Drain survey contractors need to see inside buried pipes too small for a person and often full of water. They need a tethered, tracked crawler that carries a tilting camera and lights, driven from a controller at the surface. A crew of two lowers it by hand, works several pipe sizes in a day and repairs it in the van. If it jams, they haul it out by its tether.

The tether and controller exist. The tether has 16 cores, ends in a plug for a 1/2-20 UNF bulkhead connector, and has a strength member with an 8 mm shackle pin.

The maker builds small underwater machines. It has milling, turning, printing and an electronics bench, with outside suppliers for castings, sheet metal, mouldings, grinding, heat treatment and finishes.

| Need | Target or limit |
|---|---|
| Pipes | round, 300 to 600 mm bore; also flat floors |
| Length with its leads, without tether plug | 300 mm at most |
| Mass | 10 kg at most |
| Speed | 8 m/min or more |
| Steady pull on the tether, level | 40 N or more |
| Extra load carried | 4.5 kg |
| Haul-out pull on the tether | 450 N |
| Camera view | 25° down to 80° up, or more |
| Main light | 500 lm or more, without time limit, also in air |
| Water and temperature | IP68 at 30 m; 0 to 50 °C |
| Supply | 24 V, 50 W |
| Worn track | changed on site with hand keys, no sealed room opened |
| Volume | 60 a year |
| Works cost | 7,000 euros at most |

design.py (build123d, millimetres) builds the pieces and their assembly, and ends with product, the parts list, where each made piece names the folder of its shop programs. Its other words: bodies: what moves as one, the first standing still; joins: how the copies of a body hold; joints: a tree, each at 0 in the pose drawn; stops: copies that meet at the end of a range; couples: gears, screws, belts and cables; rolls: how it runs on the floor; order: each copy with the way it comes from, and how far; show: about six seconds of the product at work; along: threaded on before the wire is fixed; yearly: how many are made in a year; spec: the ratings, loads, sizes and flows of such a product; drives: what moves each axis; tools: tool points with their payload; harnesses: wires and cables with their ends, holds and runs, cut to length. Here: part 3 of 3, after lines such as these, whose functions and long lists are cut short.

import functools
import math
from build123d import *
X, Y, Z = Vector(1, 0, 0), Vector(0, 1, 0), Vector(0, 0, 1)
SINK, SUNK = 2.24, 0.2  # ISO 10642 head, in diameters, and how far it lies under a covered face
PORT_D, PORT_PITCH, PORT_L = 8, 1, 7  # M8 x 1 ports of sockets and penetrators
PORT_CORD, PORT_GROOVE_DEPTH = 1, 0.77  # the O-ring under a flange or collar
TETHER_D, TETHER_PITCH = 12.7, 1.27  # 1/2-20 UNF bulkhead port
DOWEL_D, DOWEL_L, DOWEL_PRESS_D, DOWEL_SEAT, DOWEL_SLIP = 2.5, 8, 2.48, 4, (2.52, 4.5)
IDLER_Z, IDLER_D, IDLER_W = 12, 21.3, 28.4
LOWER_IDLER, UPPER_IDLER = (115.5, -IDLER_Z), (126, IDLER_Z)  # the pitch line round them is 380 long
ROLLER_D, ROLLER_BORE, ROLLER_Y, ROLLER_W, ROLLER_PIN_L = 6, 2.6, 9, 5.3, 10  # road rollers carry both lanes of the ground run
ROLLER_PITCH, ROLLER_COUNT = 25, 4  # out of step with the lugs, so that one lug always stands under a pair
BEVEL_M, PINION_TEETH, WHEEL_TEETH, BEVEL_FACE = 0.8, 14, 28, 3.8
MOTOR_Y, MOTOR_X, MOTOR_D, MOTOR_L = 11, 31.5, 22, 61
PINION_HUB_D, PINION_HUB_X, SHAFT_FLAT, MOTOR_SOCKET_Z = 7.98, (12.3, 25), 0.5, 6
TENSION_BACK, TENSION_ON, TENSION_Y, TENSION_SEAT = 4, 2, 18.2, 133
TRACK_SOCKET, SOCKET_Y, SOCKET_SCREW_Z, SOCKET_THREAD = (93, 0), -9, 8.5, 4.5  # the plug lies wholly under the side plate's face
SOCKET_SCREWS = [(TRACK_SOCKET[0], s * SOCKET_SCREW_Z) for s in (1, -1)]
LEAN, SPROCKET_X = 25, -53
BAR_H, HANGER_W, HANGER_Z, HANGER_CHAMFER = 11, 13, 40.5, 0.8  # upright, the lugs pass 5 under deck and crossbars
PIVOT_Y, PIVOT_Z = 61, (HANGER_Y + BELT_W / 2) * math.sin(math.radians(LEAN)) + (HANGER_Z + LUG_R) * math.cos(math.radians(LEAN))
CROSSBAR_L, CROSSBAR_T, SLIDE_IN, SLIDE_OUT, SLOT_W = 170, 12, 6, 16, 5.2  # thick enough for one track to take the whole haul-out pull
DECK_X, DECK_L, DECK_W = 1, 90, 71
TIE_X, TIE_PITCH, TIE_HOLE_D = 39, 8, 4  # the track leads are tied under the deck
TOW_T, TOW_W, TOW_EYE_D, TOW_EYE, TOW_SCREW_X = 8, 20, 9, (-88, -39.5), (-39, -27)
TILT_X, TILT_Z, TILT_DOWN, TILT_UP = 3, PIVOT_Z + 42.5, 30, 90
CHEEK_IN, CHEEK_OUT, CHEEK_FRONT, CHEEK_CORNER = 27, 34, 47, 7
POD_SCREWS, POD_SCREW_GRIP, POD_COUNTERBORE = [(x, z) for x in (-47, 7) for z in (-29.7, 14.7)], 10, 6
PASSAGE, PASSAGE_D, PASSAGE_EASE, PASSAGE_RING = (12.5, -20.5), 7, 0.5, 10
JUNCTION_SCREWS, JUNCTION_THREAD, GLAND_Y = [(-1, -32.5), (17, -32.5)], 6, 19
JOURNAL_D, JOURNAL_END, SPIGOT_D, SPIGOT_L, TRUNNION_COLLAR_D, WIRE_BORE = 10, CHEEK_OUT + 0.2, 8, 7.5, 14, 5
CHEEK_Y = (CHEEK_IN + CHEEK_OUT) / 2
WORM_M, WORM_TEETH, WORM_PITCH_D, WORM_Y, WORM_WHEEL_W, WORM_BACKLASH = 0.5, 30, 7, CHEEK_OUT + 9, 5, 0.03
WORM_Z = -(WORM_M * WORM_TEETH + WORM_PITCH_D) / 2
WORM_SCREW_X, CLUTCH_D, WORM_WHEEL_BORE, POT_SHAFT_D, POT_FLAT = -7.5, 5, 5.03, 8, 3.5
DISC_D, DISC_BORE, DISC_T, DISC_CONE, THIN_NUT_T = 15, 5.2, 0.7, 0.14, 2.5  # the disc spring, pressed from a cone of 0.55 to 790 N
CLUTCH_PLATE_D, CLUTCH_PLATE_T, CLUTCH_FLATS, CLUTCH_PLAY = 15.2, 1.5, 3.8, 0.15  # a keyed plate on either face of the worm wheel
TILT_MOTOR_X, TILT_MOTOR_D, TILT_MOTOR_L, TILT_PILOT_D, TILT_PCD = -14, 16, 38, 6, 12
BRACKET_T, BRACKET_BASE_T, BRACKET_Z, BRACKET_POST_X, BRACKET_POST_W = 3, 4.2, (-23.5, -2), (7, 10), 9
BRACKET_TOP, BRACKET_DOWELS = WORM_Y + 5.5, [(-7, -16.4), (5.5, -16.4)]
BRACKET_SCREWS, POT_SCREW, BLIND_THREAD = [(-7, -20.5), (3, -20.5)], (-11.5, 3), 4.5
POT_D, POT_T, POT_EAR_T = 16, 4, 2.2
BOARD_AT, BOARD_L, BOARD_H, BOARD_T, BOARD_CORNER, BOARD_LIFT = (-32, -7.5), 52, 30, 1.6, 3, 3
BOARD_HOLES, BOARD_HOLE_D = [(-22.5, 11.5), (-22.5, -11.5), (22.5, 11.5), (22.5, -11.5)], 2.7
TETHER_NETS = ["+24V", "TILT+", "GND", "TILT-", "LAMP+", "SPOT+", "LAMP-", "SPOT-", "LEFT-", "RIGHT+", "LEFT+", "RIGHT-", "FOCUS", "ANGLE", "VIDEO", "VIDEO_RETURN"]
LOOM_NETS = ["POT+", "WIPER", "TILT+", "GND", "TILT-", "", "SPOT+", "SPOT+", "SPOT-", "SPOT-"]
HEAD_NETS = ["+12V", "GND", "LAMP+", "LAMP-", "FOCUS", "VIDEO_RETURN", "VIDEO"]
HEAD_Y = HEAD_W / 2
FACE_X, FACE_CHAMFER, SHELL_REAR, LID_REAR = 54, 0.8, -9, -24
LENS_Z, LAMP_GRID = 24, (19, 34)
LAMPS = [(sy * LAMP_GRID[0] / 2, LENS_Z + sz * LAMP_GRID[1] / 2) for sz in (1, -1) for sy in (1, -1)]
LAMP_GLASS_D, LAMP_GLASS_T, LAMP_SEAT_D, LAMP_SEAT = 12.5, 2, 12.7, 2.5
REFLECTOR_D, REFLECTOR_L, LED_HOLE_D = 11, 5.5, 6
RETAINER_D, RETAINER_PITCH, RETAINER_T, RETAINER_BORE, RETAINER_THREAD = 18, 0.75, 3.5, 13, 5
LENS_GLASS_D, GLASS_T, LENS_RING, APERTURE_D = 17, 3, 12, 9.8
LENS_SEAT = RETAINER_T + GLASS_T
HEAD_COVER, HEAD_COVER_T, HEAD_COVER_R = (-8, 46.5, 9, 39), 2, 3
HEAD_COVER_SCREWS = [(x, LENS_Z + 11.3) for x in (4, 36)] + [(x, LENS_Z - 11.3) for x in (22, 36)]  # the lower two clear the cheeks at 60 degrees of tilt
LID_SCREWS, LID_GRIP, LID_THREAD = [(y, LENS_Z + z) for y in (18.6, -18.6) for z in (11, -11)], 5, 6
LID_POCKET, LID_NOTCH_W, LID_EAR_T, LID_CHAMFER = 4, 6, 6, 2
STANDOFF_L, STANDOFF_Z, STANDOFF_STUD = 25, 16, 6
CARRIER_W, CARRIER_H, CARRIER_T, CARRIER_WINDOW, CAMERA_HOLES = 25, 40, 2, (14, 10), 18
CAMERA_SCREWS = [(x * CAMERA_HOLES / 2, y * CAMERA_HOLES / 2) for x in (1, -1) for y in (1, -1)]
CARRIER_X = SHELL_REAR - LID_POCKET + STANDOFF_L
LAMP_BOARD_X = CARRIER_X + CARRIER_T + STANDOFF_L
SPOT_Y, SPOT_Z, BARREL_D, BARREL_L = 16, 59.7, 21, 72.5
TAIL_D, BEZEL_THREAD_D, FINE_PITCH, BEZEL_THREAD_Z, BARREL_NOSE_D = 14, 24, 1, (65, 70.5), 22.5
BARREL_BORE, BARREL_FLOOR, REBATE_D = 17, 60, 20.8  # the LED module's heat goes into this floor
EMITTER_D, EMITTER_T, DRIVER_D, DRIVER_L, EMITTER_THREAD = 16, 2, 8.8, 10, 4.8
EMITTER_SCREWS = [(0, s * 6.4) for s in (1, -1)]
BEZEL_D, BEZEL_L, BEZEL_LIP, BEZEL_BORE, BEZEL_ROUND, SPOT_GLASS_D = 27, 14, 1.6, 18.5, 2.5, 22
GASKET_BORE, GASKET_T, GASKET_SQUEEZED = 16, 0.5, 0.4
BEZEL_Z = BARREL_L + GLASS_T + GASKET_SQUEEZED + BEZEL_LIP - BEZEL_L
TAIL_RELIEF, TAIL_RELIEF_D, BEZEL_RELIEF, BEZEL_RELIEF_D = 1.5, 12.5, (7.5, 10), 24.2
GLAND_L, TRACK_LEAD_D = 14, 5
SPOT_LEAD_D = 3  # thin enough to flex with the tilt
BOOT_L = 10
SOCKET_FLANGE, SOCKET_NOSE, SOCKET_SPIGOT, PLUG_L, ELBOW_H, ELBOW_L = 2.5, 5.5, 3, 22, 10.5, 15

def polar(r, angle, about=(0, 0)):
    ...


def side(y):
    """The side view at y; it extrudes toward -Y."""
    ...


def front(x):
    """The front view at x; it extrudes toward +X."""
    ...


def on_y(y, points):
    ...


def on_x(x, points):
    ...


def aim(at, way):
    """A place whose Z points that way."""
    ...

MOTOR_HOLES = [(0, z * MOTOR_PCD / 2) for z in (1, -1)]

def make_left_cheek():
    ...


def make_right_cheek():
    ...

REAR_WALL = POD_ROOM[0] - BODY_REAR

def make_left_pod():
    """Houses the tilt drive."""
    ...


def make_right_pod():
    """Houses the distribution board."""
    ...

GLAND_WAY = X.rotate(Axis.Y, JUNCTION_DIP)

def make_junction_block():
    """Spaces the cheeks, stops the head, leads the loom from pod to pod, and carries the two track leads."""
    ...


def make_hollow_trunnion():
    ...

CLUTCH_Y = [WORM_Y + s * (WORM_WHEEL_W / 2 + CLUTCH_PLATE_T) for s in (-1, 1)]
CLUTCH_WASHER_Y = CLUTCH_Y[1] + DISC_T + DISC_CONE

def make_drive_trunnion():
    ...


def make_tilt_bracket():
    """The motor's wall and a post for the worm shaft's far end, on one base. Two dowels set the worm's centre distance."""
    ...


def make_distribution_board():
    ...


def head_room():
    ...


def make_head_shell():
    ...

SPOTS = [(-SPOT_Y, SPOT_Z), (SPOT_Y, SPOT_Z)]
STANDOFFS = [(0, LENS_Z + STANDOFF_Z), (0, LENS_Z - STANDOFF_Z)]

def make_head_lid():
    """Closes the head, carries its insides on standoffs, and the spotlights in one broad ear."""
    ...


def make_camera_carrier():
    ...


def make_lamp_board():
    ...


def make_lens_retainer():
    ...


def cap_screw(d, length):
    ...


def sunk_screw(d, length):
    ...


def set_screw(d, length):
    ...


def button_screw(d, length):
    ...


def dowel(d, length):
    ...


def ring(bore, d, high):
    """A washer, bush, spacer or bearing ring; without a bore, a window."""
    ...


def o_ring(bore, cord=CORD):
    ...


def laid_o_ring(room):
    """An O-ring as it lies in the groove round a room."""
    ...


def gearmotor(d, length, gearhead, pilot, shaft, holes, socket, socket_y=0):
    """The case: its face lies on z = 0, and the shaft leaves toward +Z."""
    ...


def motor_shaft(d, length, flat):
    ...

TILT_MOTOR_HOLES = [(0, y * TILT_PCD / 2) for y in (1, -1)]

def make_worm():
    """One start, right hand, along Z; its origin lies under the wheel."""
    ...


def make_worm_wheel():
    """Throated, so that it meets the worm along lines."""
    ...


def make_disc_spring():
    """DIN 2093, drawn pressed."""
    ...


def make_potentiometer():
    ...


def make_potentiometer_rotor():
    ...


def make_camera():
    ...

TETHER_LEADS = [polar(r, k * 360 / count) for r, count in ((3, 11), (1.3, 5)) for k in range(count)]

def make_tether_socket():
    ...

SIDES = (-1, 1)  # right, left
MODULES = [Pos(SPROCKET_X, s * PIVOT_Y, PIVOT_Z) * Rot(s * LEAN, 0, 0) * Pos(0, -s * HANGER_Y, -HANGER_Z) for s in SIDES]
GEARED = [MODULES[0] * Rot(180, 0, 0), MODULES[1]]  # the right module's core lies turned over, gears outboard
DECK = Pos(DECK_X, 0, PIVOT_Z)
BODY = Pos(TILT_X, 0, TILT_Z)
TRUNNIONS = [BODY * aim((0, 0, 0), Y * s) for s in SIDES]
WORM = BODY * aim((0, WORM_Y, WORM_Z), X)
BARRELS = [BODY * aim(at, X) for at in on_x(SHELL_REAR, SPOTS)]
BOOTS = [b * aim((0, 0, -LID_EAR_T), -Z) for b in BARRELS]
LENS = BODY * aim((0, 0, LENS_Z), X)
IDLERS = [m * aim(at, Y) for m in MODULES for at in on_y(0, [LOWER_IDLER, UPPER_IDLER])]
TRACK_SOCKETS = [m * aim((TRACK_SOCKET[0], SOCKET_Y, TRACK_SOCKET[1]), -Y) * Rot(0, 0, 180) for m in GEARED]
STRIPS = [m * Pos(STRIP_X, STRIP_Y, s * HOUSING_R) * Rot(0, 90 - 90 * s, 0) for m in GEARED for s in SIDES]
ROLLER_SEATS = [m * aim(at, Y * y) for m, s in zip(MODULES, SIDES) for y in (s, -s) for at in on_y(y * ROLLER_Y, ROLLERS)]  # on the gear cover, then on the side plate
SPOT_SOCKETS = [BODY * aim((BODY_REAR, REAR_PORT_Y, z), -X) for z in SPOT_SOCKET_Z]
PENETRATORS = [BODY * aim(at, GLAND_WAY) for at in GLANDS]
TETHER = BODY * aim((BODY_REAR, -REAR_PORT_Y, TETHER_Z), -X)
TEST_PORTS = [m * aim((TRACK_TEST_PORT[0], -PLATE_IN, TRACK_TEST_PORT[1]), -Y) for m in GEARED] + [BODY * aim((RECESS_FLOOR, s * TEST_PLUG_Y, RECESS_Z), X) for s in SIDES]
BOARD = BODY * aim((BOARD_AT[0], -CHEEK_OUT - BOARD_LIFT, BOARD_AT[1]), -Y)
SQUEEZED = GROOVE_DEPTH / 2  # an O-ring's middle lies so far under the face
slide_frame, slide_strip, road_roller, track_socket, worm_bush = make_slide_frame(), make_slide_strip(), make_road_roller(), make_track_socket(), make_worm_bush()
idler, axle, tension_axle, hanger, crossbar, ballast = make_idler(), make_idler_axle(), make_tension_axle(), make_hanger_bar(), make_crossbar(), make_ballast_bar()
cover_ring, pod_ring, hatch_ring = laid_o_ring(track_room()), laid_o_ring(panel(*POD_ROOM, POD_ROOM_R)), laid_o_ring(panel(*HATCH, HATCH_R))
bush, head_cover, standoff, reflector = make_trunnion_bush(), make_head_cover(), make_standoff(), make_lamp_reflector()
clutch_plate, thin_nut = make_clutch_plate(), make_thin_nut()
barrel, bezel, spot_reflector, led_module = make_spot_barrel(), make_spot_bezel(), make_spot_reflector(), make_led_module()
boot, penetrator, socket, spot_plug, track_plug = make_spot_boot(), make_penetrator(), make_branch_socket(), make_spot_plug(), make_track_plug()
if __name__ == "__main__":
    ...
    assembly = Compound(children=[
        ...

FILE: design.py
        *[at * tension_axle for at in IDLERS[1::2]],  # Tension axle
        *[m * aim((TENSION_SEAT, s * TENSION_Y, IDLER_Z), X) * cap_screw(2.5, 10) for m in MODULES for s in SIDES],  # Tension screw
        *[at * track_socket for at in TRACK_SOCKETS],  # Track socket
        *[m * aim(at, -Y) * cap_screw(2.5, 6) for m in GEARED for at in on_y(SOCKET_Y - SOCKET_FLANGE, SOCKET_SCREWS)],  # Socket screw
        *[at * track_plug for at in TRACK_SOCKETS],  # Track plug
        *[at * ring(5.3, 10, 1) for at in TEST_PORTS],  # Test port washer
        *[at * Pos(0, 0, 1) * button_screw(5, 6) for at in TEST_PORTS],  # Test port screw

        BODY * make_right_cheek(),  # Right cheek-1
        BODY * make_left_cheek(),  # Left cheek-1
        BODY * make_right_pod(),  # Right pod-1
        BODY * make_left_pod(),  # Left pod-1
        *[BODY * side(s * (CHEEK_OUT + SQUEEZED)).location * pod_ring for s in SIDES],  # Pod O-ring
        *[BODY * aim(at, Y * s) * cap_screw(3, 16) for s in SIDES for at in on_y(s * (CHEEK_OUT + POD_SCREW_GRIP), POD_SCREWS)],  # Pod screw
        BODY * make_junction_block(),  # Junction block-1
        *[BODY * aim((PASSAGE[0], s * (CHEEK_IN - SQUEEZED), PASSAGE[1]), Y) * o_ring(PASSAGE_RING) for s in SIDES],  # Junction O-ring
        *[BODY * aim(at, Y * s) * sunk_screw(3, 12) for s in SIDES for at in on_y(s * (CHEEK_OUT - SUNK), JUNCTION_SCREWS)],  # Junction screw
        *[at * penetrator for at in PENETRATORS],  # Track lead gland
        TETHER * make_tether_socket(),  # Tether socket-1
        TETHER * Pos(0, 0, SQUEEZED) * o_ring(12.5),  # Tether O-ring-1
        *[at * Pos(0, 0, PORT_GROOVE_DEPTH / 2) * o_ring(PORT_D, PORT_CORD) for at in TRACK_SOCKETS + SPOT_SOCKETS + PENETRATORS + BOOTS],  # Port O-ring
        *[at * socket for at in SPOT_SOCKETS],  # Branch socket
        *[at * spot_plug for at in SPOT_SOCKETS],  # Spot plug
        BOARD * make_distribution_board(),  # Distribution board-1
        *[BOARD * Pos(*at, -BOARD_LIFT) * ring(BOARD_HOLE_D, 5, BOARD_LIFT) for at in BOARD_HOLES],  # Board spacer
        *[BOARD * Pos(*at, BOARD_T) * cap_screw(2.5, 8) for at in BOARD_HOLES],  # Board screw
        *[at * bush for at in TRUNNIONS],  # Trunnion bush
        *[at * Pos(0, 0, CHEEK_Y) * o_ring(13.5) for at in TRUNNIONS],  # Bush O-ring
        BODY * make_tilt_bracket(),  # Tilt bracket-1
        *[BODY * aim(at, Y) * cap_screw(2.5, 8) for at in on_y(CHEEK_OUT + BRACKET_BASE_T, BRACKET_SCREWS)],  # Tilt bracket screw
        *[BODY * aim(at, Y) * dowel(DOWEL_D, DOWEL_L) for at in on_y(CHEEK_OUT - DOWEL_SEAT, BRACKET_DOWELS)],  # Bracket dowel
        WORM * Pos(0, 0, TILT_MOTOR_X) * gearmotor(TILT_MOTOR_D, TILT_MOTOR_L, 17, TILT_PILOT_D, 3, TILT_MOTOR_HOLES, "JST ZH 2"),  # Tilt gearmotor-1
        WORM * Pos(0, 0, TILT_MOTOR_X) * motor_shaft(3, BRACKET_POST_X[1] - TILT_MOTOR_X, (4.5, 9)),  # Tilt gearmotor shaft-1
        *[WORM * Pos(*at, TILT_MOTOR_X + BRACKET_T) * cap_screw(2, 6) for at in TILT_MOTOR_HOLES],  # Tilt gearhead screw
        WORM * make_worm(),  # Worm-1
        WORM * aim((3, 0, WORM_SCREW_X), X) * set_screw(2, 2),  # Worm set screw-1
        *[WORM * aim((0, 0, x), way) * worm_bush for x, way in ((BRACKET_POST_X[0], Z), (TILT_MOTOR_X + BRACKET_T, -Z))],  # Worm bush
        TRUNNIONS[1] * Pos(0, 0, CHEEK_OUT) * make_potentiometer(),  # Potentiometer-1
        BODY * aim((POT_SCREW[0], CHEEK_OUT + POT_EAR_T, POT_SCREW[1]), Y) * cap_screw(2.5, 6),  # Potentiometer screw-1

        BODY * make_head_shell(),  # Head shell-1
        TRUNNIONS[0] * make_hollow_trunnion(),  # Hollow trunnion-1
        TRUNNIONS[1] * make_drive_trunnion(),  # Drive trunnion-1
        *[at * Pos(0, 0, CHEEK_Y) * o_ring(7.5) for at in TRUNNIONS],  # Trunnion O-ring
        TRUNNIONS[1] * Pos(0, 0, CHEEK_OUT) * make_potentiometer_rotor(),  # Potentiometer rotor-1
        TRUNNIONS[1] * Pos(0, 0, WORM_Y) * make_worm_wheel(),  # Worm wheel-1
        *[TRUNNIONS[1] * Pos(0, 0, y) * clutch_plate for y in (CLUTCH_Y[0], CLUTCH_Y[1] - CLUTCH_PLATE_T)],  # Clutch plate
        TRUNNIONS[1] * Pos(0, 0, CLUTCH_Y[1]) * make_disc_spring(),  # Clutch disc spring-1
        TRUNNIONS[1] * Pos(0, 0, CLUTCH_WASHER_Y) * ring(5.3, 10, 1),  # Clutch washer-1
        *[TRUNNIONS[1] * Pos(0, 0, CLUTCH_WASHER_Y + 1 + k * THIN_NUT_T) * thin_nut for k in (0, 1)],  # Clutch nut
        *[at * Pos(0, 0, HEAD_Y - PORT_GROOVE_DEPTH / 2) * o_ring(SPIGOT_D, PORT_CORD) for at in TRUNNIONS],  # Spigot O-ring
        *[BODY * aim((0, y, LENS_Z), -Y) * head_cover for y in (-HEAD_Y, HEAD_Y + HEAD_COVER_T)],  # Head cover
        *[BODY * side(s * (HEAD_Y - SQUEEZED)).location * hatch_ring for s in SIDES],  # Hatch O-ring
        *[BODY * aim(at, Y * s) * button_screw(2.5, 6) for s in SIDES for at in on_y(s * (HEAD_Y + HEAD_COVER_T), HEAD_COVER_SCREWS)],  # Head cover screw
        BODY * make_head_lid(),  # Head lid-1
        BODY * front(SHELL_REAR + SQUEEZED).location * laid_o_ring(head_room()),  # Lid O-ring-1
        *[BODY * aim(at, -X) * cap_screw(2.5, 10) for at in on_x(SHELL_REAR - LID_GRIP, LID_SCREWS)],  # Lid screw
        *[BODY * aim(at, X) * standoff for x in (SHELL_REAR - LID_POCKET, CARRIER_X + CARRIER_T) for at in on_x(x, STANDOFFS)],  # Standoff
        LENS * Pos(0, 0, CARRIER_X) * make_camera_carrier(),  # Camera carrier-1
        LENS * Pos(0, 0, CARRIER_X + CARRIER_T) * make_camera(),  # Camera-1
        *[LENS * aim((*at, CARRIER_X), -Z) * cap_screw(2, 6) for at in CAMERA_SCREWS],  # Camera screw
        LENS * Pos(0, 0, LAMP_BOARD_X) * make_lamp_board(),  # Lamp board-1
        *[BODY * aim(at, X) * cap_screw(2.5, 6) for at in on_x(LAMP_BOARD_X + BOARD_T, STANDOFFS)],  # Lamp board screw
        *[BODY * aim(at, X) * reflector for at in on_x(FACE_X - LAMP_SEAT - REFLECTOR_L, LAMPS)],  # Lamp reflector
        *[BODY * aim(at, X) * ring(0, LAMP_GLASS_D, LAMP_GLASS_T) for at in on_x(FACE_X - LAMP_SEAT, LAMPS)],  # Lamp window
        LENS * Pos(0, 0, FACE_X - LENS_SEAT - SQUEEZED) * o_ring(LENS_RING),  # Lens O-ring-1
        LENS * Pos(0, 0, FACE_X - LENS_SEAT) * ring(0, LENS_GLASS_D, GLASS_T),  # Lens window-1
        LENS * Pos(0, 0, FACE_X - RETAINER_T) * make_lens_retainer(),  # Lens retainer-1

        *[at * barrel for at in BARRELS],  # Spot barrel
        *[at * boot for at in BOOTS],  # Spot lead gland
        *[at * Pos(0, 0, BARREL_FLOOR) * led_module for at in BARRELS],  # LED module
        *[at * Pos(*screw, BARREL_FLOOR + EMITTER_T) * cap_screw(2, 6) for at in BARRELS for screw in EMITTER_SCREWS],  # LED module screw
        *[at * Pos(0, 0, BARREL_FLOOR + EMITTER_T) * spot_reflector for at in BARRELS],  # Spot reflector
        *[at * Pos(0, 0, BARREL_L - SQUEEZED) * o_ring(BARREL_BORE) for at in BARRELS],  # Spot O-ring
        *[at * Pos(0, 0, BARREL_L) * ring(0, SPOT_GLASS_D, GLASS_T) for at in BARRELS],  # Spot window
        *[at * Pos(0, 0, BARREL_L + GLASS_T) * ring(GASKET_BORE, SPOT_GLASS_D, GASKET_T) for at in BARRELS],  # Bezel gasket
        *[at * Pos(0, 0, BEZEL_Z) * bezel for at in BARRELS],  # Spot bezel
    ])


# ---------------------------------------------------------------- Product
def point(place, *at):
    return [round(v, 3) for v in (place * Pos(*at)).position]

def way(place, vector):
    return [round(v, 6) for v in (place * Pos(vector)).position - place.position]


def copies(name, count, lot=0):
    """The names of one lot of so many copies."""
    return [f"{name}-{lot * count + k + 1}" for k in range(count)]


def lots(lot, counts):
    return [copy for name, count in counts.items() for copy in copies(name, count, lot)]


def put(names, come_from=None, travel=30):
    step = {"put": [names] if isinstance(names, str) else names}
    return step if come_from is None else {**step, "from": list(come_from), "travel": travel}


def thread(male, d, pitch, start, end):
    return {"male": male, "d": d, "pitch": pitch, "from": list(start), "to": list(end)}


def axial(male, d, pitch, z0, z1, at=(0, 0)):
    return thread(male, d, pitch, (*at, z0), (*at, z1))


def made(name, material, finish, **more):
    return {name: {"folder": name.lower().replace(" ", "_"), "material": material, "finish": finish, **more}}


def unit(bought, material, finish, grams=None, threads=None):
    return {"bought": bought, "material": material, "finish": finish, **({"grams": grams} if grams else {}), **({"threads": threads} if threads else {})}


ALUMINIUM, BRASS, STAINLESS, ACETAL, NITRILE = "aluminium 6061-T6", "brass C360", "stainless steel 316", "acetal (POM)", "rubber NBR"
BRONZE, POLYETHYLENE = "phosphor bronze", "HDPE"  # the slides take its ultra-high-molecular grade, PE 1000
SHAFT_STEEL, HARD_STRIP = "stainless steel 420", "stainless spring steel 301"
BLACK, BLACKENED, SILVER, BRIGHT, RUBBER = "black anodised", "blackened steel", "aluminium", "stainless steel", "black rubber"
TRACK_MOTOR = "DC gear motor 22 mm, 24 V 15 W, 53:1, 130 rpm, with suppression capacitor"
TILT_MOTOR = "DC gear motor 16 mm, 24 V 2 W, 64:1, 125 rpm, with suppression capacitor"
POTENTIOMETER = "hollow-shaft potentiometer 10k, 8 mm D bore"
STUD = axial(True, PORT_D, PORT_PITCH, 0, -PORT_L)
COUPLING = [axial(male, PORT_D, PORT_PITCH, SOCKET_FLANGE, SOCKET_FLANGE + length) for male, length in ((True, SOCKET_NOSE), (False, SOCKET_NOSE + 1))]
FASTENERS = {  # threads are fitted with medium threadlocker; clamp screws, test port screws, plugs, bezels and lens retainer with PTFE paste; the clutch's nuts are jammed
    "ISO4762 M2x6": ["Gearhead screw", "Tilt gearhead screw", "Camera screw", "LED module screw"], "ISO4762 M2.5x6": ["Potentiometer screw", "Lamp board screw", "Socket screw"],
    "ISO4762 M2.5x8": ["Board screw", "Tilt bracket screw"], "ISO4762 M2.5x10": ["Tension screw", "Lid screw", "Gear cover screw", "Side plate screw"],
    "ISO4762 M2.5x16": ["Mount screw"], "ISO4762 M3x16": ["Pod screw"],
    "ISO4762 M4x12": ["Tow eye screw", "Deck screw"], "ISO4762 M4x16": ["Crossbar screw", "Hanger screw", "Ballast screw"], "ISO4762 M5x25": ["Clamp screw"],
    "ISO7380 M2.5x6": ["Head cover screw", "Strip screw"], "ISO10642 M3x12": ["Junction screw"], "ISO7380 M5x6": ["Test port screw"],
    "ISO4026 M2x2": ["Worm set screw"], "ISO7089 M5": ["Clamp washer", "Clutch washer"], "ISO4035 M5": ["Clutch nut"], "ISO2338 2.5x10": ["Roller pin"],
    "ISO2338 2.5x8": ["Cover dowel", "Bracket dowel"], "coiled spring pin ISO 8750 2.5 x 16": ["Sprocket pin"], "coiled spring pin ISO 8750 2.5 x 14": ["Bevel gear pin"],
}
O_RINGS = {"Cover O-ring": "O-ring 83 x 1.5 NBR 70", "Pod O-ring": "O-ring 72 x 1.5 NBR 70", "Hatch O-ring": "O-ring 26 x 1.5 NBR 70", "Lid O-ring": "O-ring 44 x 1.5 NBR 70",
           "Junction O-ring": "ORING 10x1.5", "Bush O-ring": "ORING 13.5x1.5", "Trunnion O-ring": "ORING 7.5x1.5", "Lens O-ring": "ORING 12x1.5",
           "Tether O-ring": "ORING 12.5x1.5"}
PIECES = {
    **made("Deck", ALUMINIUM, BLACK), **made("Crossbar", STAINLESS, BLACKENED), **made("Hanger bar", STAINLESS, BLACKENED), **made("Ballast bar", BRASS, "brass"), **made("Tow eye", STAINLESS, BRIGHT),
    **made("Lead rail", STAINLESS, BRIGHT), **made("Track housing", BRASS, "brass"), **made("Right gear cover", BRASS, "brass"), **made("Left gear cover", BRASS, "brass"),
    **made("Right side plate", BRASS, "brass"), **made("Left side plate", BRASS, "brass"),
    **made("Track belt", NITRILE, RUBBER), **made("Road roller", ACETAL, "black plastic"),
    **made("Slide frame", POLYETHYLENE, "black plastic"), **made("Slide strip", POLYETHYLENE, "black plastic"),
    **made("Sprocket", STAINLESS, BRIGHT), **made("Output shaft", SHAFT_STEEL, BRIGHT), **made("Motor mount", ALUMINIUM, SILVER),
    **made("Idler", ACETAL, "black plastic"), **made("Idler axle", STAINLESS, BRIGHT), **made("Tension axle", STAINLESS, BRIGHT),
    **made("Right cheek", STAINLESS, BLACKENED), **made("Left cheek", STAINLESS, BLACKENED), **made("Right pod", STAINLESS, BRIGHT), **made("Left pod", STAINLESS, BRIGHT),
    **made("Junction block", STAINLESS, BLACKENED), **made("Trunnion bush", ACETAL, "black plastic"), **made("Tilt bracket", ALUMINIUM, SILVER),
    **made("Hollow trunnion", STAINLESS, BRIGHT), **made("Drive trunnion", STAINLESS, BRIGHT), **made("Worm bush", BRONZE, "bronze"),
    **made("Clutch plate", HARD_STRIP, BRIGHT), **made("Distribution board", "FR4", "green plastic"), **made("Lamp board", "FR4", "white plastic"),
    **made("Head shell", STAINLESS, BRIGHT, threads=[thread(False, RETAINER_D, RETAINER_PITCH, (FACE_X, 0, LENS_Z), (FACE_X - RETAINER_THREAD, 0, LENS_Z))]),
    **made("Head lid", ALUMINIUM, BLACK, threads=[thread(False, TAIL_D, FINE_PITCH, (SHELL_REAR, *at), (SHELL_REAR - LID_EAR_T, *at)) for at in SPOTS]),
    **made("Head cover", STAINLESS, BLACKENED), **made("Camera carrier", ALUMINIUM, SILVER), **made("Lamp reflector", ALUMINIUM, "polished aluminium"),
    **made("Lens retainer", STAINLESS, BLACKENED, threads=[axial(True, RETAINER_D, RETAINER_PITCH, RETAINER_T, 0)]),
    **made("Spot barrel", ALUMINIUM, BLACK, threads=[axial(True, TAIL_D, FINE_PITCH, -TAIL_RELIEF, -LID_EAR_T), axial(True, BEZEL_THREAD_D, FINE_PITCH, *BEZEL_THREAD_Z)]),
    **made("Spot bezel", ALUMINIUM, SILVER, threads=[axial(False, BEZEL_THREAD_D, FINE_PITCH, 0, BEZEL_RELIEF[0])]),
    **made("Spot reflector", ALUMINIUM, "polished aluminium"),
    **{name: unit(bought, STAINLESS, BLACKENED if name in ("Crossbar screw", "Hanger screw") else BRIGHT) for bought, names in FASTENERS.items() for name in names},
    **{name: unit(bought, NITRILE, RUBBER) for name, bought in O_RINGS.items()},
    **{name: unit("ORING 8x1", "rubber FKM", RUBBER) for name in ("Port O-ring", "Spigot O-ring")},
    "Spot O-ring": unit("ORING 17x1.5", "silicone", RUBBER), "Bezel gasket": unit("flat silicone washer 16 x 22 x 0.5", "silicone", RUBBER),
    "Test port washer": {"bought": "NYLON M5", "finish": "black plastic"},
    "Bearing inner ring": {"bought": "BEARING 688"}, "Bearing outer ring": {"bought": "BEARING 688"},
    "Bearing shim": unit("shim ring 8 x 10 x 0.1, from a set in steps of 0.05", "spring steel", "steel"),
    "Lip seal": unit("rotary shaft lip seal 8 x 14 x 3 NBR, 5 bar", NITRILE, RUBBER), "V-ring": unit("V-ring seal VA-22 NBR", NITRILE, RUBBER),
    "Belt carcass": unit("endless woven aramid band 380 x 26 x 0.3, primed for rubber", "fabric", "black fabric", 3),
    "Pinion bush": unit("wrapped plain bush ISO 3547, 8 x 10 x 8, PTFE-lined", BRONZE, "bronze"),
    "Bevel gear": unit("bevel gear module 0.8, 28 teeth, bore 8, hardened", "case-hardening steel 16MnCr5", "steel"),
    "Bevel pinion": unit("bevel pinion module 0.8, 14 teeth, D bore 5, hub ground to 8, hardened", "case-hardening steel 16MnCr5", "steel"),
    "Worm": unit("worm module 0.5, one start, bore 3, hardened and ground", "case-hardening steel 16MnCr5", "steel", threads=[thread(False, 2, 0.4, (3.5, 0, WORM_SCREW_X), (1.2, 0, WORM_SCREW_X))]),
    "Worm wheel": unit("throated worm wheel module 0.5, 30 teeth, bore 5, faces recessed, matched to its worm", BRONZE, "bronze"),
    "Clutch disc spring": unit("disc spring DIN 2093, 15 x 5.2 x 0.7, free height 1.25", "spring steel", "blackened steel"),
    "Track gearmotor": unit(TRACK_MOTOR, "steel C45", "steel", 115, [axial(False, 2, 0.4, 0, -4.5, at) for at in MOTOR_HOLES]),
    "Track gearmotor shaft": unit(TRACK_MOTOR, "steel C45", "steel", 5),
    "Tilt gearmotor": unit(TILT_MOTOR, "steel C45", "steel", 38, [axial(False, 2, 0.4, 0, -4.5, at) for at in TILT_MOTOR_HOLES]),
    "Tilt gearmotor shaft": unit(TILT_MOTOR, "steel C45", "steel", 2),
    "Potentiometer": unit(POTENTIOMETER, "PBT-GF30", "blue plastic", 2), "Potentiometer rotor": unit(POTENTIOMETER, "PBT-GF30", "white plastic", 0.3),
    "Camera": unit("colour camera module, 1/3 inch CCD, 570 lines, motor focus, 12 V 1.5 W", "ABS", "black plastic", 30, [axial(False, 2, 0.4, 0, 5, at) for at in CAMERA_SCREWS]),
    "Standoff": unit("hexagon spacer M2.5 x 25, male and female", BRASS, "brass", threads=[axial(True, 2.5, 0.45, 0, -STANDOFF_STUD), axial(False, 2.5, 0.45, STANDOFF_L, STANDOFF_L - 7)]),
    "Board spacer": unit("round spacer 2.7 x 5 x 3", BRASS, "brass"),
    "Lamp window": unit("borosilicate glass window 12.5 x 2", "glass", "clear"),
    "Lens window": unit("optical glass window 17 x 3", "glass", "clear"),
    "Spot window": unit("borosilicate glass window 22 x 3", "glass", "clear"),
    "LED module": unit("white LED module 16 mm with its current driver, 24 V 2.5 W, 300 lm, dimmable", ALUMINIUM, "white plastic", 3),  # bedded on thermal paste
    "Spot lead gland": unit("moulded cable gland M8 x 1, glass-filled polyamide, with bend guard, 2 cores, 10 bar", "PA6-GF30", "black plastic", 2, [STUD]),
    "Track lead gland": unit("moulded cable gland M8 x 1, 2 cores, 10 bar", BRASS, RUBBER, 7, [STUD]),
    "Branch socket": unit("underwater bulkhead socket M8 x 1, with positionable key, 3 pins, 4 A, 10 bar", STAINLESS, BRIGHT, 6, [STUD, COUPLING[0]]),
    "Track socket": unit("underwater push-pull socket with two-hole flange, keyed, 2 pins, 4 A, 10 bar", STAINLESS, BRIGHT, 7),
    "Track plug": unit("underwater push-pull plug, angled, self-latching, keyed, 2 pins, 4 A, 10 bar", BRASS, RUBBER, 7),
    "Spot plug": unit("underwater plug M8, straight, keyed, 3 pins, 4 A, 10 bar", BRASS, RUBBER, 6, [COUPLING[1]]),
    "Tether socket": unit("underwater bulkhead connector 1/2-20 UNF with leads, keyed, 16 pins, 3 A", STAINLESS, BRIGHT, 32, [axial(True, TETHER_D, TETHER_PITCH, 0, 1 - REAR_WALL)]),
}
HANDS, PLATES = ("right", "left"), ("gear cover", "side plate")


def module_bodies(k):
    hand = HANDS[k]
    return {
        f"{hand} module": [*[f"{hand.title()} {name}-1" for name in PLATES], *lots(k, {
            "Track housing": 1, "Hanger bar": 1, "Hanger screw": 2, "Ballast bar": 1, "Ballast screw": 2, "Clamp screw": 2, "Clamp washer": 2, "Gear cover screw": 7, "Side plate screw": 6, "Cover dowel": 2,
            "Cover O-ring": 1, "Track belt": 1, "Belt carcass": 1, "Slide frame": 1, "Slide strip": 2, "Strip screw": 4, "Roller pin": 2 * ROLLER_COUNT,
            "Bearing outer ring": 2, "Lip seal": 2, "V-ring": 1,
            "Track gearmotor": 1, "Motor mount": 1, "Pinion bush": 1, "Gearhead screw": 2, "Mount screw": 2, "Idler axle": 1, "Tension axle": 1, "Tension screw": 2,
            "Track socket": 1, "Socket screw": 2, "Port O-ring": 1, "Track plug": 1, "Test port washer": 1, "Test port screw": 1})],
        f"{hand} sprocket": lots(k, {"Sprocket": 1, "Output shaft": 1, "Sprocket pin": 1, "Bevel gear": 1, "Bevel gear pin": 1, "Bearing inner ring": 2, "Bearing shim": 1}),
        f"{hand} pinion": lots(k, {"Track gearmotor shaft": 1, "Bevel pinion": 1}),
        f"{hand} lower idler": copies("Idler", 1, 2 * k),
        f"{hand} upper idler": copies("Idler", 1, 2 * k + 1),
        **{f"{hand} roller {j}": [roller] for j, roller in enumerate(copies("Road roller", 2 * ROLLER_COUNT, k), 1)},
    }


def module_joints(k):
    hand, s, m = HANDS[k], SIDES[k], MODULES[k]
    hinge = lambda name, at, axis: {"name": f"{hand} {name}", "type": "hinge", "on": f"{hand} module", "moves": f"{hand} {name}", "at": at, "axis": axis}
    return [
        # Set by hand and clamped at both crossbars.  Upright, the modules stand 1 or more out, clear of leads and tow eye; the two ranges are given as independent
        {"name": f"{hand} setting", "type": "turn-slide", "on": "chassis", "moves": f"{hand} module", "at": [DECK_X, s * PIVOT_Y, PIVOT_Z], "axis": [0, s, 0], "about": [s, 0, 0],
         "range": {"slide": [-SLIDE_IN, SLIDE_OUT], "turn": [-LEAN, 10]}, "holds_by": [f"Hanger bar-{k + 1}", "Crossbar-1"], "lifted": True},
        hinge("sprocket", point(m, 0, 0, 0), way(m, Y)),
        hinge("pinion", point(GEARED[k], MOTOR_X, MOTOR_Y, 0), [1, 0, 0]),
        hinge("lower idler", point(IDLERS[2 * k], 0, 0, 0), way(m, Y)),
        hinge("upper idler", point(IDLERS[2 * k + 1], 0, 0, 0), way(m, Y)),
        *[hinge(f"roller {j + 1}", point(ROLLER_SEATS[2 * ROLLER_COUNT * k + j], 0, 0, ROLLER_W / 2), way(m, Y)) for j in range(2 * ROLLER_COUNT)],
    ]


def module_couples(k):
    hand, n = HANDS[k], k + 1
    names = ["lower idler", "upper idler", *[f"roller {j + 1}" for j in range(2 * ROLLER_COUNT)]]
    return [
        {"follows": f"{hand} pinion", "drive": f"{hand} sprocket", "ratio": SIDES[k] * WHEEL_TEETH / PINION_TEETH, "between": [f"Bevel pinion-{n}", f"Bevel gear-{n}"]},
        *[{"follows": f"{hand} {name}", "drive": f"{hand} sprocket", "between": [wheel, f"Sprocket-{n}"], "belt": f"Track belt-{n}"}
          for name, wheel in zip(names, lots(k, {"Idler": 2, "Road roller": 2 * ROLLER_COUNT}))],
    ]


def module_joins(k):
    n = k + 1
    return [
        [f"Track belt-{n}", f"Belt carcass-{n}", "overmould"],
        *[[copy, f"Track housing-{n}", "press"] for copy in lots(k, {"Cover dowel": 2, "Lip seal": 2, "V-ring": 1})],
        *[[pin, f"{HANDS[k].title()} {plate}-1", "press"] for j, plate in enumerate(PLATES) for pin in copies("Roller pin", ROLLER_COUNT, 2 * k + j)],
        *[[copy, f"Output shaft-{n}", "press"] for copy in lots(k, {"Sprocket pin": 1, "Bevel gear pin": 1, "Bearing inner ring": 2})],
        [f"Pinion bush-{n}", f"Motor mount-{n}", "press"],
        [f"Bevel pinion-{n}", f"Track gearmotor shaft-{n}", "glue"],  # retaining compound; the teeth thrust it against the end of the flat
        [f"Track plug-{n}", f"Track socket-{n}", "snap"],
    ]


def module_steps(k):
    hand, n = HANDS[k], k + 1
    outboard, inboard = way(GEARED[k], Y), way(GEARED[k], -Y)
    return [
        {"group": f"{hand} motor", "steps": [
            put(f"Motor mount-{n}"), put(f"Pinion bush-{n}", -X), put([f"Track gearmotor-{n}", f"Track gearmotor shaft-{n}"], X), put(copies("Gearhead screw", 2, k), -X),
            put(f"Bevel pinion-{n}", -X)]},
        {"group": f"{hand} shaft", "steps": [
            put(f"Output shaft-{n}"), put(f"Bevel gear-{n}", inboard, 40), put(f"Bevel gear pin-{n}", -X),
            put(lots(2 * k, {"Bearing inner ring": 1, "Bearing outer ring": 1}), inboard)]},
        {"group": f"{hand} belt", "steps": [  # the rubber flows round the carcass in the mould
            put(f"Belt carcass-{n}"), {"put": [f"Track belt-{n}"], "in_place": "poured"},
            *[{"put": [roller], "path": [way(MODULES[k], Vector(-IDLER_D, 0, -z)), way(GEARED[k], Y * -40)]} for roller, (_, z) in zip(copies("Idler", 2, k), (LOWER_IDLER, UPPER_IDLER))][::-1]]},
        *[{"group": f"{hand} {plate}", "steps": [put(f"{hand.title()} {plate}-1"), *[put(copies(name, ROLLER_COUNT, 2 * k + j), come) for name in ("Roller pin", "Road roller")]]}
          for j, (plate, come) in enumerate(zip(PLATES, (inboard, outboard)))],
        {"group": f"{hand} track", "steps": [
            put(f"Track housing-{n}"), *[put(seal, inboard, 40) for seal in copies("Lip seal", 2, k)], put(copies("Cover dowel", 2, k), outboard),
            put(f"@port {n}", inboard), put(copies("Socket screw", 2, k), inboard),
            put(f"@{hand} shaft", outboard, 50), put(f"@{hand} motor", outboard), put(copies("Mount screw", 2, k), outboard), put(f"Bearing shim-{n}", outboard),
            put(lots(2 * k + 1, {"Bearing inner ring": 1, "Bearing outer ring": 1}), outboard), put(f"V-ring-{n}", inboard), put(f"Sprocket-{n}", inboard), put(f"Sprocket pin-{n}", -X, 40),
            put(f"Slide frame-{n}", outboard), put(f"Cover O-ring-{n}", outboard), put(f"@{hand} gear cover", outboard), put(copies("Gear cover screw", 7, k), outboard),
            put(f"Test port washer-{n}", inboard), put(f"Test port screw-{n}", inboard),
            *[put(names, way(STRIPS[j], Z)) for j in (2 * k, 2 * k + 1) for names in (copies("Slide strip", 1, j), copies("Strip screw", 2, j))],
            put(f"@{hand} belt", inboard, 50), put([f"Idler axle-{n}", f"Tension axle-{n}"], inboard, 50),  # until the axles are in, the belt is slack and its teeth lift over sprocket and strips
            put(f"@{hand} side plate", inboard), put(copies("Side plate screw", 6, k), inboard), put(copies("Tension screw", 2, k), X),
            put(f"Hanger bar-{n}", outboard), put(copies("Hanger screw", 2, k), outboard),
            put(f"Ballast bar-{n}", outboard), put(copies("Ballast screw", 2, k), outboard)]},
    ]


def spot_steps(n):
    return {"group": f"spotlight {n}", "steps": [
        put(f"Spot barrel-{n}"), put(f"@port {n + 6}", -X),
        put(f"LED module-{n}", X, 50), put(copies("LED module screw", 2, n - 1), X, 50),
        *[put(f"{name}-{n}", X, 50) for name in ("Spot reflector", "Spot O-ring", "Spot window", "Bezel gasket", "Spot bezel")]]}


PORTS = zip(lots(0, {"Track socket": 2, "Branch socket": 2, "Track lead gland": 2, "Spot lead gland": 2}), TRACK_SOCKETS + SPOT_SOCKETS + PENETRATORS + BOOTS)
PORT_STEPS = [
    *[{"group": f"port {n}", "steps": [put(copy), put(f"Port O-ring-{n}", way(at, -Z))]} for n, (copy, at) in enumerate(PORTS, 1)],
    {"group": "tether port", "steps": [put("Tether socket-1"), put("Tether O-ring-1", X)]},
]
HEAD_STEPS = [
    {"group": "optics", "steps": [put("Camera carrier-1"), put("Camera-1", X), put(copies("Camera screw", 4), -X)]},
    {"group": "camera stack", "steps": [
        put("Head lid-1"), put(copies("Standoff", 2), X), put("@optics", X), put(copies("Standoff", 2, 1), X, 50), put("Lamp board-1", X), put(copies("Lamp board screw", 2), X)]},
    {"group": "camera head", "steps": [
        put("Head shell-1"), put("Spigot O-ring-1", -Y), put("Hollow trunnion-1", -Y), put("Spigot O-ring-2", Y), put("Drive trunnion-1", Y),
        put("Trunnion O-ring-1", -Y), put("Trunnion O-ring-2", Y),
        put(copies("Lamp reflector", 4), X), put(copies("Lamp window", 4), X), put("Lens O-ring-1", X), put("Lens window-1", X), put("Lens retainer-1", X),
        put("Lid O-ring-1", -X), put("@camera stack", -X, 70), put(copies("Lid screw", 4), -X),
        *[put(names, Y * s) for k, s in enumerate(SIDES) for names in (f"Hatch O-ring-{k + 1}", f"Head cover-{k + 1}", copies("Head cover screw", 4, k))]]},
]
BODY_STEPS = [
    *[{"group": f"{hand} bush", "steps": [put(f"Trunnion bush-{n}"), put(f"Bush O-ring-{n}", Y * s)]} for hand, n, s in zip(HANDS, (1, 2), SIDES)],
    *[{"group": f"{hand} cheek", "steps": [put(f"{hand.title()} cheek-1"), put(f"@{hand} bush", Y * -s)]} for hand, s in zip(HANDS, SIDES)],
    {"group": "junction", "steps": [put("Junction block-1"), put("@port 5", GLAND_WAY), put("@port 6", GLAND_WAY), put("Junction O-ring-1", -Y), put("Junction O-ring-2", Y)]},
    {"group": "tilt drive", "steps": [
        put("Tilt bracket-1"), *[{"put": [bush], "path": [[4 * s, 0, 0], [0, 15, 0]]} for bush, s in zip(copies("Worm bush", 2), SIDES)], put("Worm-1", Y),
        put(["Tilt gearmotor-1", "Tilt gearmotor shaft-1"], -X),
        {"put": copies("Tilt gearhead screw", 2), "path": [[7, 0, 0], [0, 15, 0]]}, put("Worm set screw-1", Y)]},
    {"group": "right pod", "steps": [put("Right pod-1"), put("@tether port", -X), put("Test port washer-3", X), put("Test port screw-3", X), put("Pod O-ring-1", Y)]},
    {"group": "left pod", "steps": [put("Left pod-1"), put("@port 3", -X), put("@port 4", -X), put("Test port washer-4", X), put("Test port screw-4", X), put("Pod O-ring-2", -Y)]},
    {"group": "body", "steps": [
        put("@right cheek"), put("@junction", Y), put(copies("Junction screw", 2), -Y), put("@camera head", Y, 70), put("@left cheek", Y), put(copies("Junction screw", 2, 1), Y),
        put(["Potentiometer-1", "Potentiometer rotor-1"], Y), put("Potentiometer screw-1", Y),
        *[put(copy, Y) for copy in ("Clutch plate-1", "Worm wheel-1", "Clutch plate-2", "Clutch disc spring-1", "Clutch washer-1", *copies("Clutch nut", 2))],
        put("@tilt drive", -Z, 40), put(copies("Bracket dowel", 2), Y), put(copies("Tilt bracket screw", 2), Y),
        put(copies("Board spacer", 4), -Y), put("Distribution board-1", -Y), put(copies("Board screw", 4), -Y),
        put("@right pod", -Y), put(copies("Pod screw", 4), -Y, 45), put("@left pod", Y), put(copies("Pod screw", 4, 1), Y, 45)]},
]
FINAL_STEPS = [
    {"group": "fin", "steps": [put("Tow eye-1"), put("Lead rail-1", Y, 50)]},
    put("Deck-1"), put("Crossbar-1", X), put(copies("Crossbar screw", 2), X), put("Crossbar-2", -X), put(copies("Crossbar screw", 2, 1), -X),
    put("@fin", -Z), put(copies("Tow eye screw", 2), Z), put("@body", Z), put(copies("Deck screw", 4), -Z),
    put("@spotlight 1", X, 110), put("@spotlight 2", X, 110), put(copies("Spot plug", 2), -X),
    *[step for k, s in enumerate(SIDES) for step in (
        put(f"@{HANDS[k]} track", -Z, 40),
        *[put(f"{name}-{2 * k + j}", come, 60) for j, come in ((1, X), (2, -X)) for name in ("Clamp washer", "Clamp screw")],
        {"put": [f"Track plug-{k + 1}"], "path": [way(GEARED[k], Y * -15), [0, 0, -50]]})],
]


# ---------------------------------------------------------------- Wiring
def end(on, by, place, at, out, row=None, **more):
    return {"on": on, "by": by, "at": point(place, *at), "out": way(place, out), **({} if row is None else {"row": way(place, row)}), **more}


def route(place, *points):
    return [point(place, *at) for at in points]


def header(ref, **more):
    return {"board": "Distribution board-1", "ref": ref, **more}


M8_PINS = "13"  # IEC 61076-2-104, three poles: plus on 1, minus on 3, and 4 is free
AMPS = {"RIGHT": 0.8, "LEFT": 0.8, "SPOT": 0.21, "TILT": 0.15, "+24V": 0.1, "+12V": 0.13, "GND": 0.13}
COLOURS = {"+24V": "red", "+12V": "red", "GND": "black", "RIGHT+": "orange", "RIGHT-": "brown", "LEFT+": "yellow", "LEFT-": "green", "SPOT+": "white", "SPOT-": "blue", "TILT+": "violet",
           "TILT-": "grey", "LAMP+": "pink", "LAMP-": "blue", "ANGLE": "green", "WIPER": "green", "POT+": "red", "FOCUS": "violet", "VIDEO": "yellow", "VIDEO_RETURN": "grey"}


def wire(net, start, finish, gauge, share=1):
    return [net, start, finish, f"AWG{gauge} PTFE {COLOURS[net]}", share * AMPS.get(net.rstrip("+-"), 0.02)]


def lead(name, d, mm2, share=1, plug_pins="12"):
    return {"kind": f"2x{mm2} robot cable", "d": d, "from": "gland", "to": "plug",
            "cores": [[name + sign, pin, plug_pin, colour, share * AMPS[name]] for sign, pin, plug_pin, colour in zip("+-", "12", plug_pins, ("brown", "blue"))]}


def track_harnesses(k):
    hand, net, n, s = HANDS[k].title(), HANDS[k].upper(), k + 1, SIDES[k]
    gland, port = f"Track lead gland-{2 - k}", PENETRATORS[1 - k]  # the leads cross in front, which gives them slack
    lane = polar(2, (-30, 50)[k], PASSAGE)
    length, *points = TRACK_LEADS[k]
    return [
        {"name": f"{hand} track cores", "after": "Board screw-4",
         "ends": {"board": header(f"J{4 + k}", fitted_in_place=True, keyed=("green housing", "red housing")[k]), "gland": end(gland, "lead", port, (0, 0, -PORT_L), -Z, X, pitch=1.5)},
         "runs": [["board", (112, 79)[k], point(BOARD, 33, -8 + 5 * k, 12), *route(BODY, *[(lane[0], y, lane[1]) for y in (-CHEEK_OUT - 8, -CHEEK_OUT, -s * GLAND_Y - 5)]), "gland"]],
         "wires": [wire(net + sign, f"board.{pin}", f"gland.{pin}", 24) for pin, sign in enumerate("+-", 1)]},
        {"name": f"{hand} motor wires", "after": f"Port O-ring-{n}",
         "ends": {"socket": end(f"Track socket-{n}", "solder", TRACK_SOCKETS[k], (0, 0, -SOCKET_SPIGOT), -Z, Y, pitch=2.5),
                  "motor": end(f"Track gearmotor-{n}", "JST PH 2", GEARED[k], (MOTOR_X + MOTOR_L, MOTOR_Y, MOTOR_SOCKET_Z), X, Y)},
         "runs": [["socket", 60, *route(GEARED[k], (94.5, 2, 3), (94.5, 4, -6), (94.5, 12, -9), (96, 16, -3), (98.5, 9, -3), (98.5, 6, 2)), "motor"]],
         "wires": [wire(net + sign, f"socket.{pin}", f"motor.{pin}", 26) for pin, sign in enumerate("+-", 1)]},
        {"name": f"{hand} track lead",
         "ends": {"gland": end(gland, "mould", port, (0, 0, GLAND_L), Z),
                  "plug": end(f"Track socket-{n}", "push-pull 2", TRACK_SOCKETS[k], (ELBOW_L, 0, ELBOW_H), X, drawn=f"Track plug-{n}", keyed=("green marker sleeve", "red marker sleeve")[k])},
         "holds": {"tie": {"tie": "Deck-1", "at": point(DECK, TIE_X, s * TIE_PITCH / 2, -(BAR_H + TRACK_LEAD_D) / 2 - 0.9), "along": [-1, 0, 0]}},
         "runs": [{"via": ["gland", length, *route(DECK, *points), "tie"], "cover": ("black spiral", "sleeve")[k]},
                  ["tie", 134, *route(DECK, (4, s * 5, -11.5), (-18, s * 12, -35), (-1, s * 24, -60)), "plug"]], "cables": [lead(net, TRACK_LEAD_D, 0.5)]},
    ]


def spot_harnesses(k):
    hand, n = HANDS[k].title(), k + 1
    length, *points = SPOT_LEADS[k]
    return [
        {"name": f"{hand} spot wires", "after": f"@port {n + 6}",  # they reach 40 out of the barrel's mouth, where the LED module is plugged on
         "ends": {"gland": end(f"Spot lead gland-{n}", "lead", BOOTS[k], (0, 0, -PORT_L), -Z, X, pitch=2),
                  "lamp": end(f"LED module-{n}", "JST ZH 2", BARRELS[k], (0, 0, BARREL_FLOOR - DRIVER_L), -Z, X)},
         "runs": [{"via": ["gland", 110, *route(BARRELS[k], *[(*polar(3.2, 90 * j), 8 + 1.3 * j) for j in range(25)]), "lamp"], "dressed": True}],
         "wires": [wire("SPOT" + sign, f"gland.{pin}", f"lamp.{pin}", 28, 0.5) for pin, sign in enumerate("+-", 1)]},
        {"name": f"{hand} spot lead",
         "ends": {"gland": end(f"Spot lead gland-{n}", "mould", BOOTS[k], (0, 0, BOOT_L), Z),
                  "plug": end(f"Branch socket-{n}", "M8 3", SPOT_SOCKETS[k], (0, 0, PLUG_L), Z, drawn=f"Spot plug-{n}", keyed=("green marker sleeve", "red marker sleeve")[k])},
         "runs": [{"via": ["gland", length, *route(BODY, *points), "plug"], "cover": "sleeve"}], "cables": [lead("SPOT", SPOT_LEAD_D, 0.14, 0.5, M8_PINS)]},
    ]


TRACK_LEADS = [(130, (63, 27, 13.5), (81, 30, 15.5), (91, 12, 9.5), (79, -4, -1.5), (59, -4, -9.5)), (112, (63, -21, 9.5), (81, -10, 4.5), (80, 9, -3.5), (63, 11, -8.5))]
SPOT_LEADS = [(205, (-61, -16, 59), (-101, -10, 53), (-134, 13, 24), (-124, 36, -6)), (185, (-57, 15, 62), (-94, 15, 63), (-129, 26, 40), (-121, 40, 9))]  # the right loop is longer, for the whole tilt
SERVICE_LOOP = [(-1, -7, 9), (-3, -4, 17), (-6, 9, 20), (-10, 6, 32)]  # lets the lid and the camera be drawn out of the head
loom = lambda net, nth=0: f"board.{LOOM_NETS.index(net) + 1 + nth}"
head = lambda net: f"board.{HEAD_NETS.index(net) + 1}"
CAMERA_NETS = [net for net in HEAD_NETS if not net.startswith("LAMP")]
VIDEO_NETS = [net for net in TETHER_NETS if net.startswith("VIDEO")]
HARNESSES = [
    {"name": "Tether leads", "after": "Board screw-4",
     "ends": {"socket": end("Tether socket-1", "lead", TETHER, (0, 0, 1 - REAR_WALL), -Z,
                            pins={str(n + 1): point(TETHER, *at, 1 - REAR_WALL) for n, at in enumerate(TETHER_LEADS)}),
              "board": header("J1", fitted_in_place=True)},
     "runs": [["socket", 52, *route(BOARD, (-19, -7, 6), (-11, -9, 7), (-4, -3, 11)), "board"]],
     "wires": [wire(net, f"socket.{n + 1}", f"board.{n + 1}", 26 if AMPS.get(net.rstrip("+-"), 0) > 0.5 else 28) for n, net in enumerate(TETHER_NETS) if net not in VIDEO_NETS],
     "cables": [{"kind": "twisted pair 2xAWG28", "d": 1.6, "from": "socket", "to": "board",
                 "cores": [[net, *[str(TETHER_NETS.index(net) + 1)] * 2, COLOURS[net], 0.02] for net in VIDEO_NETS]}]},
    {"name": "Body loom", "after": "Board screw-4",
     "ends": {"board": header("J2", fitted_in_place=True),
              **{f"spot{k + 1}": end(f"Branch socket-{k + 1}", "solder", SPOT_SOCKETS[k], (0, 0, -PORT_L), -Z, X, pitch=2.5) for k in (0, 1)},
              "motor": end("Tilt gearmotor-1", "JST ZH 2", WORM, (0, 0, TILT_MOTOR_X - TILT_MOTOR_L), -Z, X),
              "angle": end("Potentiometer-1", "JST SH 3", TRUNNIONS[1], (POT_D / 2 + 1, 0, CHEEK_OUT + POT_T / 2), X, Y)},
     "holds": {"front fork": {"at": point(BODY, 15, CHEEK_OUT + 9, -20), "along": [0, 1, 0]},
               "rear fork": {"by": "tape", "on": "Tilt gearmotor-1", "at": point(BODY, -24, WORM_Y + 6.8, WORM_Z - 6.8), "along": [-1, 0, 0]}},
     "runs": [{"via": ["board", 136, *route(BODY, (0, -CHEEK_OUT - 15, -19), *[(PASSAGE[0] - 1.5, y * CHEEK_OUT, PASSAGE[1]) for y in (-1, 0, 1)]), "front fork"], "cover": "sleeve"},
              ["front fork", 44, *route(BODY, (6, CHEEK_OUT + 17, -19.5), (-12, CHEEK_OUT + 17, -19)), "rear fork"],
              ["front fork", 31, point(BODY, 20, CHEEK_OUT + 11, -9), "angle"], ["rear fork", 50, point(BODY, -53, CHEEK_OUT + 3, -20), "motor"],
              ["rear fork", 58, *route(BODY, (-36, CHEEK_OUT + 18.5, -10), (-44, CHEEK_OUT + 17, -1), (-54, CHEEK_OUT + 16, -8)), "spot1"],
              ["rear fork", 58, *route(BODY, (-33, CHEEK_OUT + 18.5, -10), (-39, CHEEK_OUT + 15, 5), (-51, CHEEK_OUT + 11, 5)), "spot2"]],
     "wires": [*[wire("SPOT" + sign, loom("SPOT" + sign, k), f"spot{k + 1}.{pin}", 28, 0.5) for k in (0, 1) for pin, sign in zip(M8_PINS, "+-")],
               *[wire(net, loom(net), f"motor.{pin}", 28) for pin, net in enumerate(("TILT+", "TILT-"), 1)],
               *[wire(net, loom(net), f"angle.{pin}", 28, 0.1) for pin, net in enumerate(("POT+", "WIPER", "GND"), 1)]]},
    {"name": "Head loom", "after": "Lamp board screw-2",
     "ends": {"board": header("J3", fitted_in_place=True, after="Board screw-4"),
              "camera": end("Camera-1", "JST GH 5", LENS, (0, 0, CARRIER_X + CARRIER_T), -Z, X),
              "lamps": {"board": "Lamp board-1", "ref": "J1", "out": [-1, 0, 0]}},
     "holds": {"fork": {"tie": "Standoff-1", "at": point(BODY, -1, 0, LENS_Z + STANDOFF_Z - 3.8), "along": [1, 0, 0]}},
     "runs": [{"via": ["board", 128, *route(BODY, (-8, -CHEEK_OUT - 15, 1), (0, -CHEEK_OUT - 3, 0), (0, -13, 0), *SERVICE_LOOP), "fork"], "cover": "sleeve"},
              {"via": ["fork", 34, *route(BODY, (8, 5, 33), (2, 5, 26)), "camera"], "cover": "twisted"},
              ["fork", 75, *route(BODY, (7, -7, 28), (6, -7, 11), (11, -5, 2.5), (25, -5, 3)), "lamps"]],
     "wires": [*[wire(net, head(net), f"camera.{pin}", 30) for pin, net in enumerate(CAMERA_NETS, 1)],
               *[wire(net, head(net), f"lamps.{pin}", 30) for pin, net in enumerate(("LAMP-", "LAMP+"), 1)]]},
    *track_harnesses(0), *track_harnesses(1), *spot_harnesses(0), *spot_harnesses(1),
]

product = {
    "name": "Tracked pipe inspection crawler",
    "yearly": 60,
    "pieces": PIECES,
    "bodies": {
        "chassis": ["Deck-1"],
        # The worm wheel is held by friction: 790 N on two greased faces of radius 6, at a friction of 0.1, slip at 0.95 N m
        "head": copies("Port O-ring", 2, 3) + lots(0, {
            "Head shell": 1, "Hollow trunnion": 1, "Drive trunnion": 1, "Trunnion O-ring": 2, "Potentiometer rotor": 1, "Worm wheel": 1, "Clutch washer": 1, "Clutch disc spring": 1,
            "Clutch plate": 2, "Clutch nut": 2, "Spigot O-ring": 2, "Head cover": 2, "Hatch O-ring": 2, "Head cover screw": 8, "Head lid": 1, "Lid O-ring": 1, "Lid screw": 4, "Standoff": 4,
            "Camera carrier": 1, "Camera": 1, "Camera screw": 4, "Lamp board": 1, "Lamp board screw": 2, "Lamp reflector": 4, "Lamp window": 4, "Lens O-ring": 1, "Lens window": 1,
            "Lens retainer": 1, "Spot barrel": 2, "Spot lead gland": 2, "LED module": 2, "LED module screw": 4, "Spot reflector": 2, "Spot O-ring": 2, "Spot window": 2, "Bezel gasket": 2, "Spot bezel": 2}),
        "worm": ["Tilt gearmotor shaft-1", "Worm-1", "Worm set screw-1"],
        **module_bodies(0), **module_bodies(1),
    },
    "joins": [
        *module_joins(0), *module_joins(1),
        *[[f"{name}-1", "Head shell-1", "press"] for name in ("Hollow trunnion", "Drive trunnion")],
        ["Trunnion bush-1", "Right cheek-1", "press"], ["Trunnion bush-2", "Left cheek-1", "press"],
        *[[f"{name}-{n}", seat, "press"] for name, seat in (("Worm bush", "Tilt bracket-1"), ("Bracket dowel", "Left cheek-1")) for n in (1, 2)],
        *[[window, "Head shell-1", "glue"] for window in copies("Lamp window", 4)],
        ["Lead rail-1", "Tow eye-1", "glue"],  # retaining compound
    ],
    "joints": [
        *module_joints(0), *module_joints(1),
        {"name": "tilt", "type": "hinge", "on": "chassis", "moves": "head", "at": [TILT_X, 0, TILT_Z], "axis": [0, -1, 0], "range": [-TILT_DOWN, TILT_UP]},
        {"name": "worm", "type": "hinge", "on": "chassis", "moves": "worm", "at": point(WORM, 0, 0, 0), "axis": [1, 0, 0]},
    ],
    "stops": [*[{"joint": "tilt", "at": at, "between": [copy, "Junction block-1"]} for at, copy in ((-TILT_DOWN, "Head shell-1"), (TILT_UP, "Head lid-1"))],
              *[{"joint": f"{hand} setting.turn", "at": -LEAN, "between": [f"{hand.title()} gear cover-1", "Crossbar-2"]} for hand in HANDS]],
    "couples": [*module_couples(0), *module_couples(1), {"follows": "worm", "drive": "tilt", "ratio": -WORM_TEETH, "between": ["Worm-1", "Worm wheel-1"]}],
    "drives": [
        *[{"joint": f"{hand} sprocket", "by": [f"Track gearmotor-{n}", f"Track gearmotor shaft-{n}"], "rated": 0.8, "peak": 1.4, "speed": 390} for hand, n in zip(HANDS, (1, 2))],
        {"joint": "tilt", "by": ["Tilt gearmotor-1", "Tilt gearmotor shaft-1"], "rated": 0.5, "peak": 0.7, "speed": 25},
    ],
    "rolls": {"along": [1, 0, 0], "wheels": [[f"{hand} sprocket", f"Sprocket-{n}"] for hand, n in zip(HANDS, (1, 2))]},
    "tools": [{"on": "Deck-1", "at": [DECK_X, 0, PIVOT_Z], "payload_kg": 4.5}],
    "order": [*PORT_STEPS, *module_steps(0), *module_steps(1), spot_steps(1), spot_steps(2), *HEAD_STEPS, *BODY_STEPS, *FINAL_STEPS],
    # The controller stands at the surface: its isolated 24 V supply, three current-limited motor bridges, two dimmers, and the stop button, which cuts them all.
    # Everything comes through the tether socket (Tether leads) to J1 of the distribution board.
    #   +24V, 0.1 A, fused at 0.3 A: feeds U1.  +12V, 0.13 A of 1 A, from U1: camera and potentiometer.
    #   Track motors, 24 V, 0.5 A each at the rated torque: their bridges, J4 and J5, track cores, track lead, motor wires.  The bridges limit at 0.8 A, which is the peak of 1.4 N m and keeps the whole under 50 W.
    #   Tilt motor, 24 V: its bridge, J2, Body loom.  The bridge limits at 0.07 A, which is the peak of 0.7 N m, under the clutch's 0.95; the worm holds the head without power.
    #   Tilt angle: potentiometer, Body loom, J2, core ANGLE.
    #   Spotlights, 24 V, 2 x 0.1 A: a dimmer, J2, Body loom, spot lead, spot wires.  Small lamps, 24 V, 20 mA: a dimmer, J3, Head loom, lamp board.
    #   The spotlights burn at full power without end, in air too: each barrel sheds its 1.8 W of heat at a rise of 25 C at most.
    #   Camera, with video and focus: J3, Head loom, through the hollow trunnion.
    "harnesses": HARNESSES,
    "show": [
        {"light": True, "seconds": 0.5}, {"move": {"roll": 200}, "seconds": 1.4}, {"move": {"tilt": -25}, "seconds": 0.8},
        {"move": {"tilt": 60}, "seconds": 1.6}, {"move": {"tilt": 0, "roll": 0}, "seconds": 1.4},
        # The width is set by hand, with the clamp screws slackened
        {"move": {f"{hand} setting.slide": SLIDE_OUT for hand in HANDS}, "seconds": 0.6}, {"move": {f"{hand} setting.slide": 0 for hand in HANDS}, "seconds": 0.6},
    ],
    "spec": {"grams": 10000, "volts": 24, "watts": 50, "ip": 68, "depth_m": 30, "celsius": [0, 50], "use": "outdoor, wet",
             "loads": [{"on": "Tow eye-1", "newtons": 450, "way": [-1, 0, 0], "at": point(DECK, TOW_EYE[0] - TOW_EYE_D / 2, 0, TOW_EYE[1] - BAR_H / 2)}]},  # hauled back by its tether
}
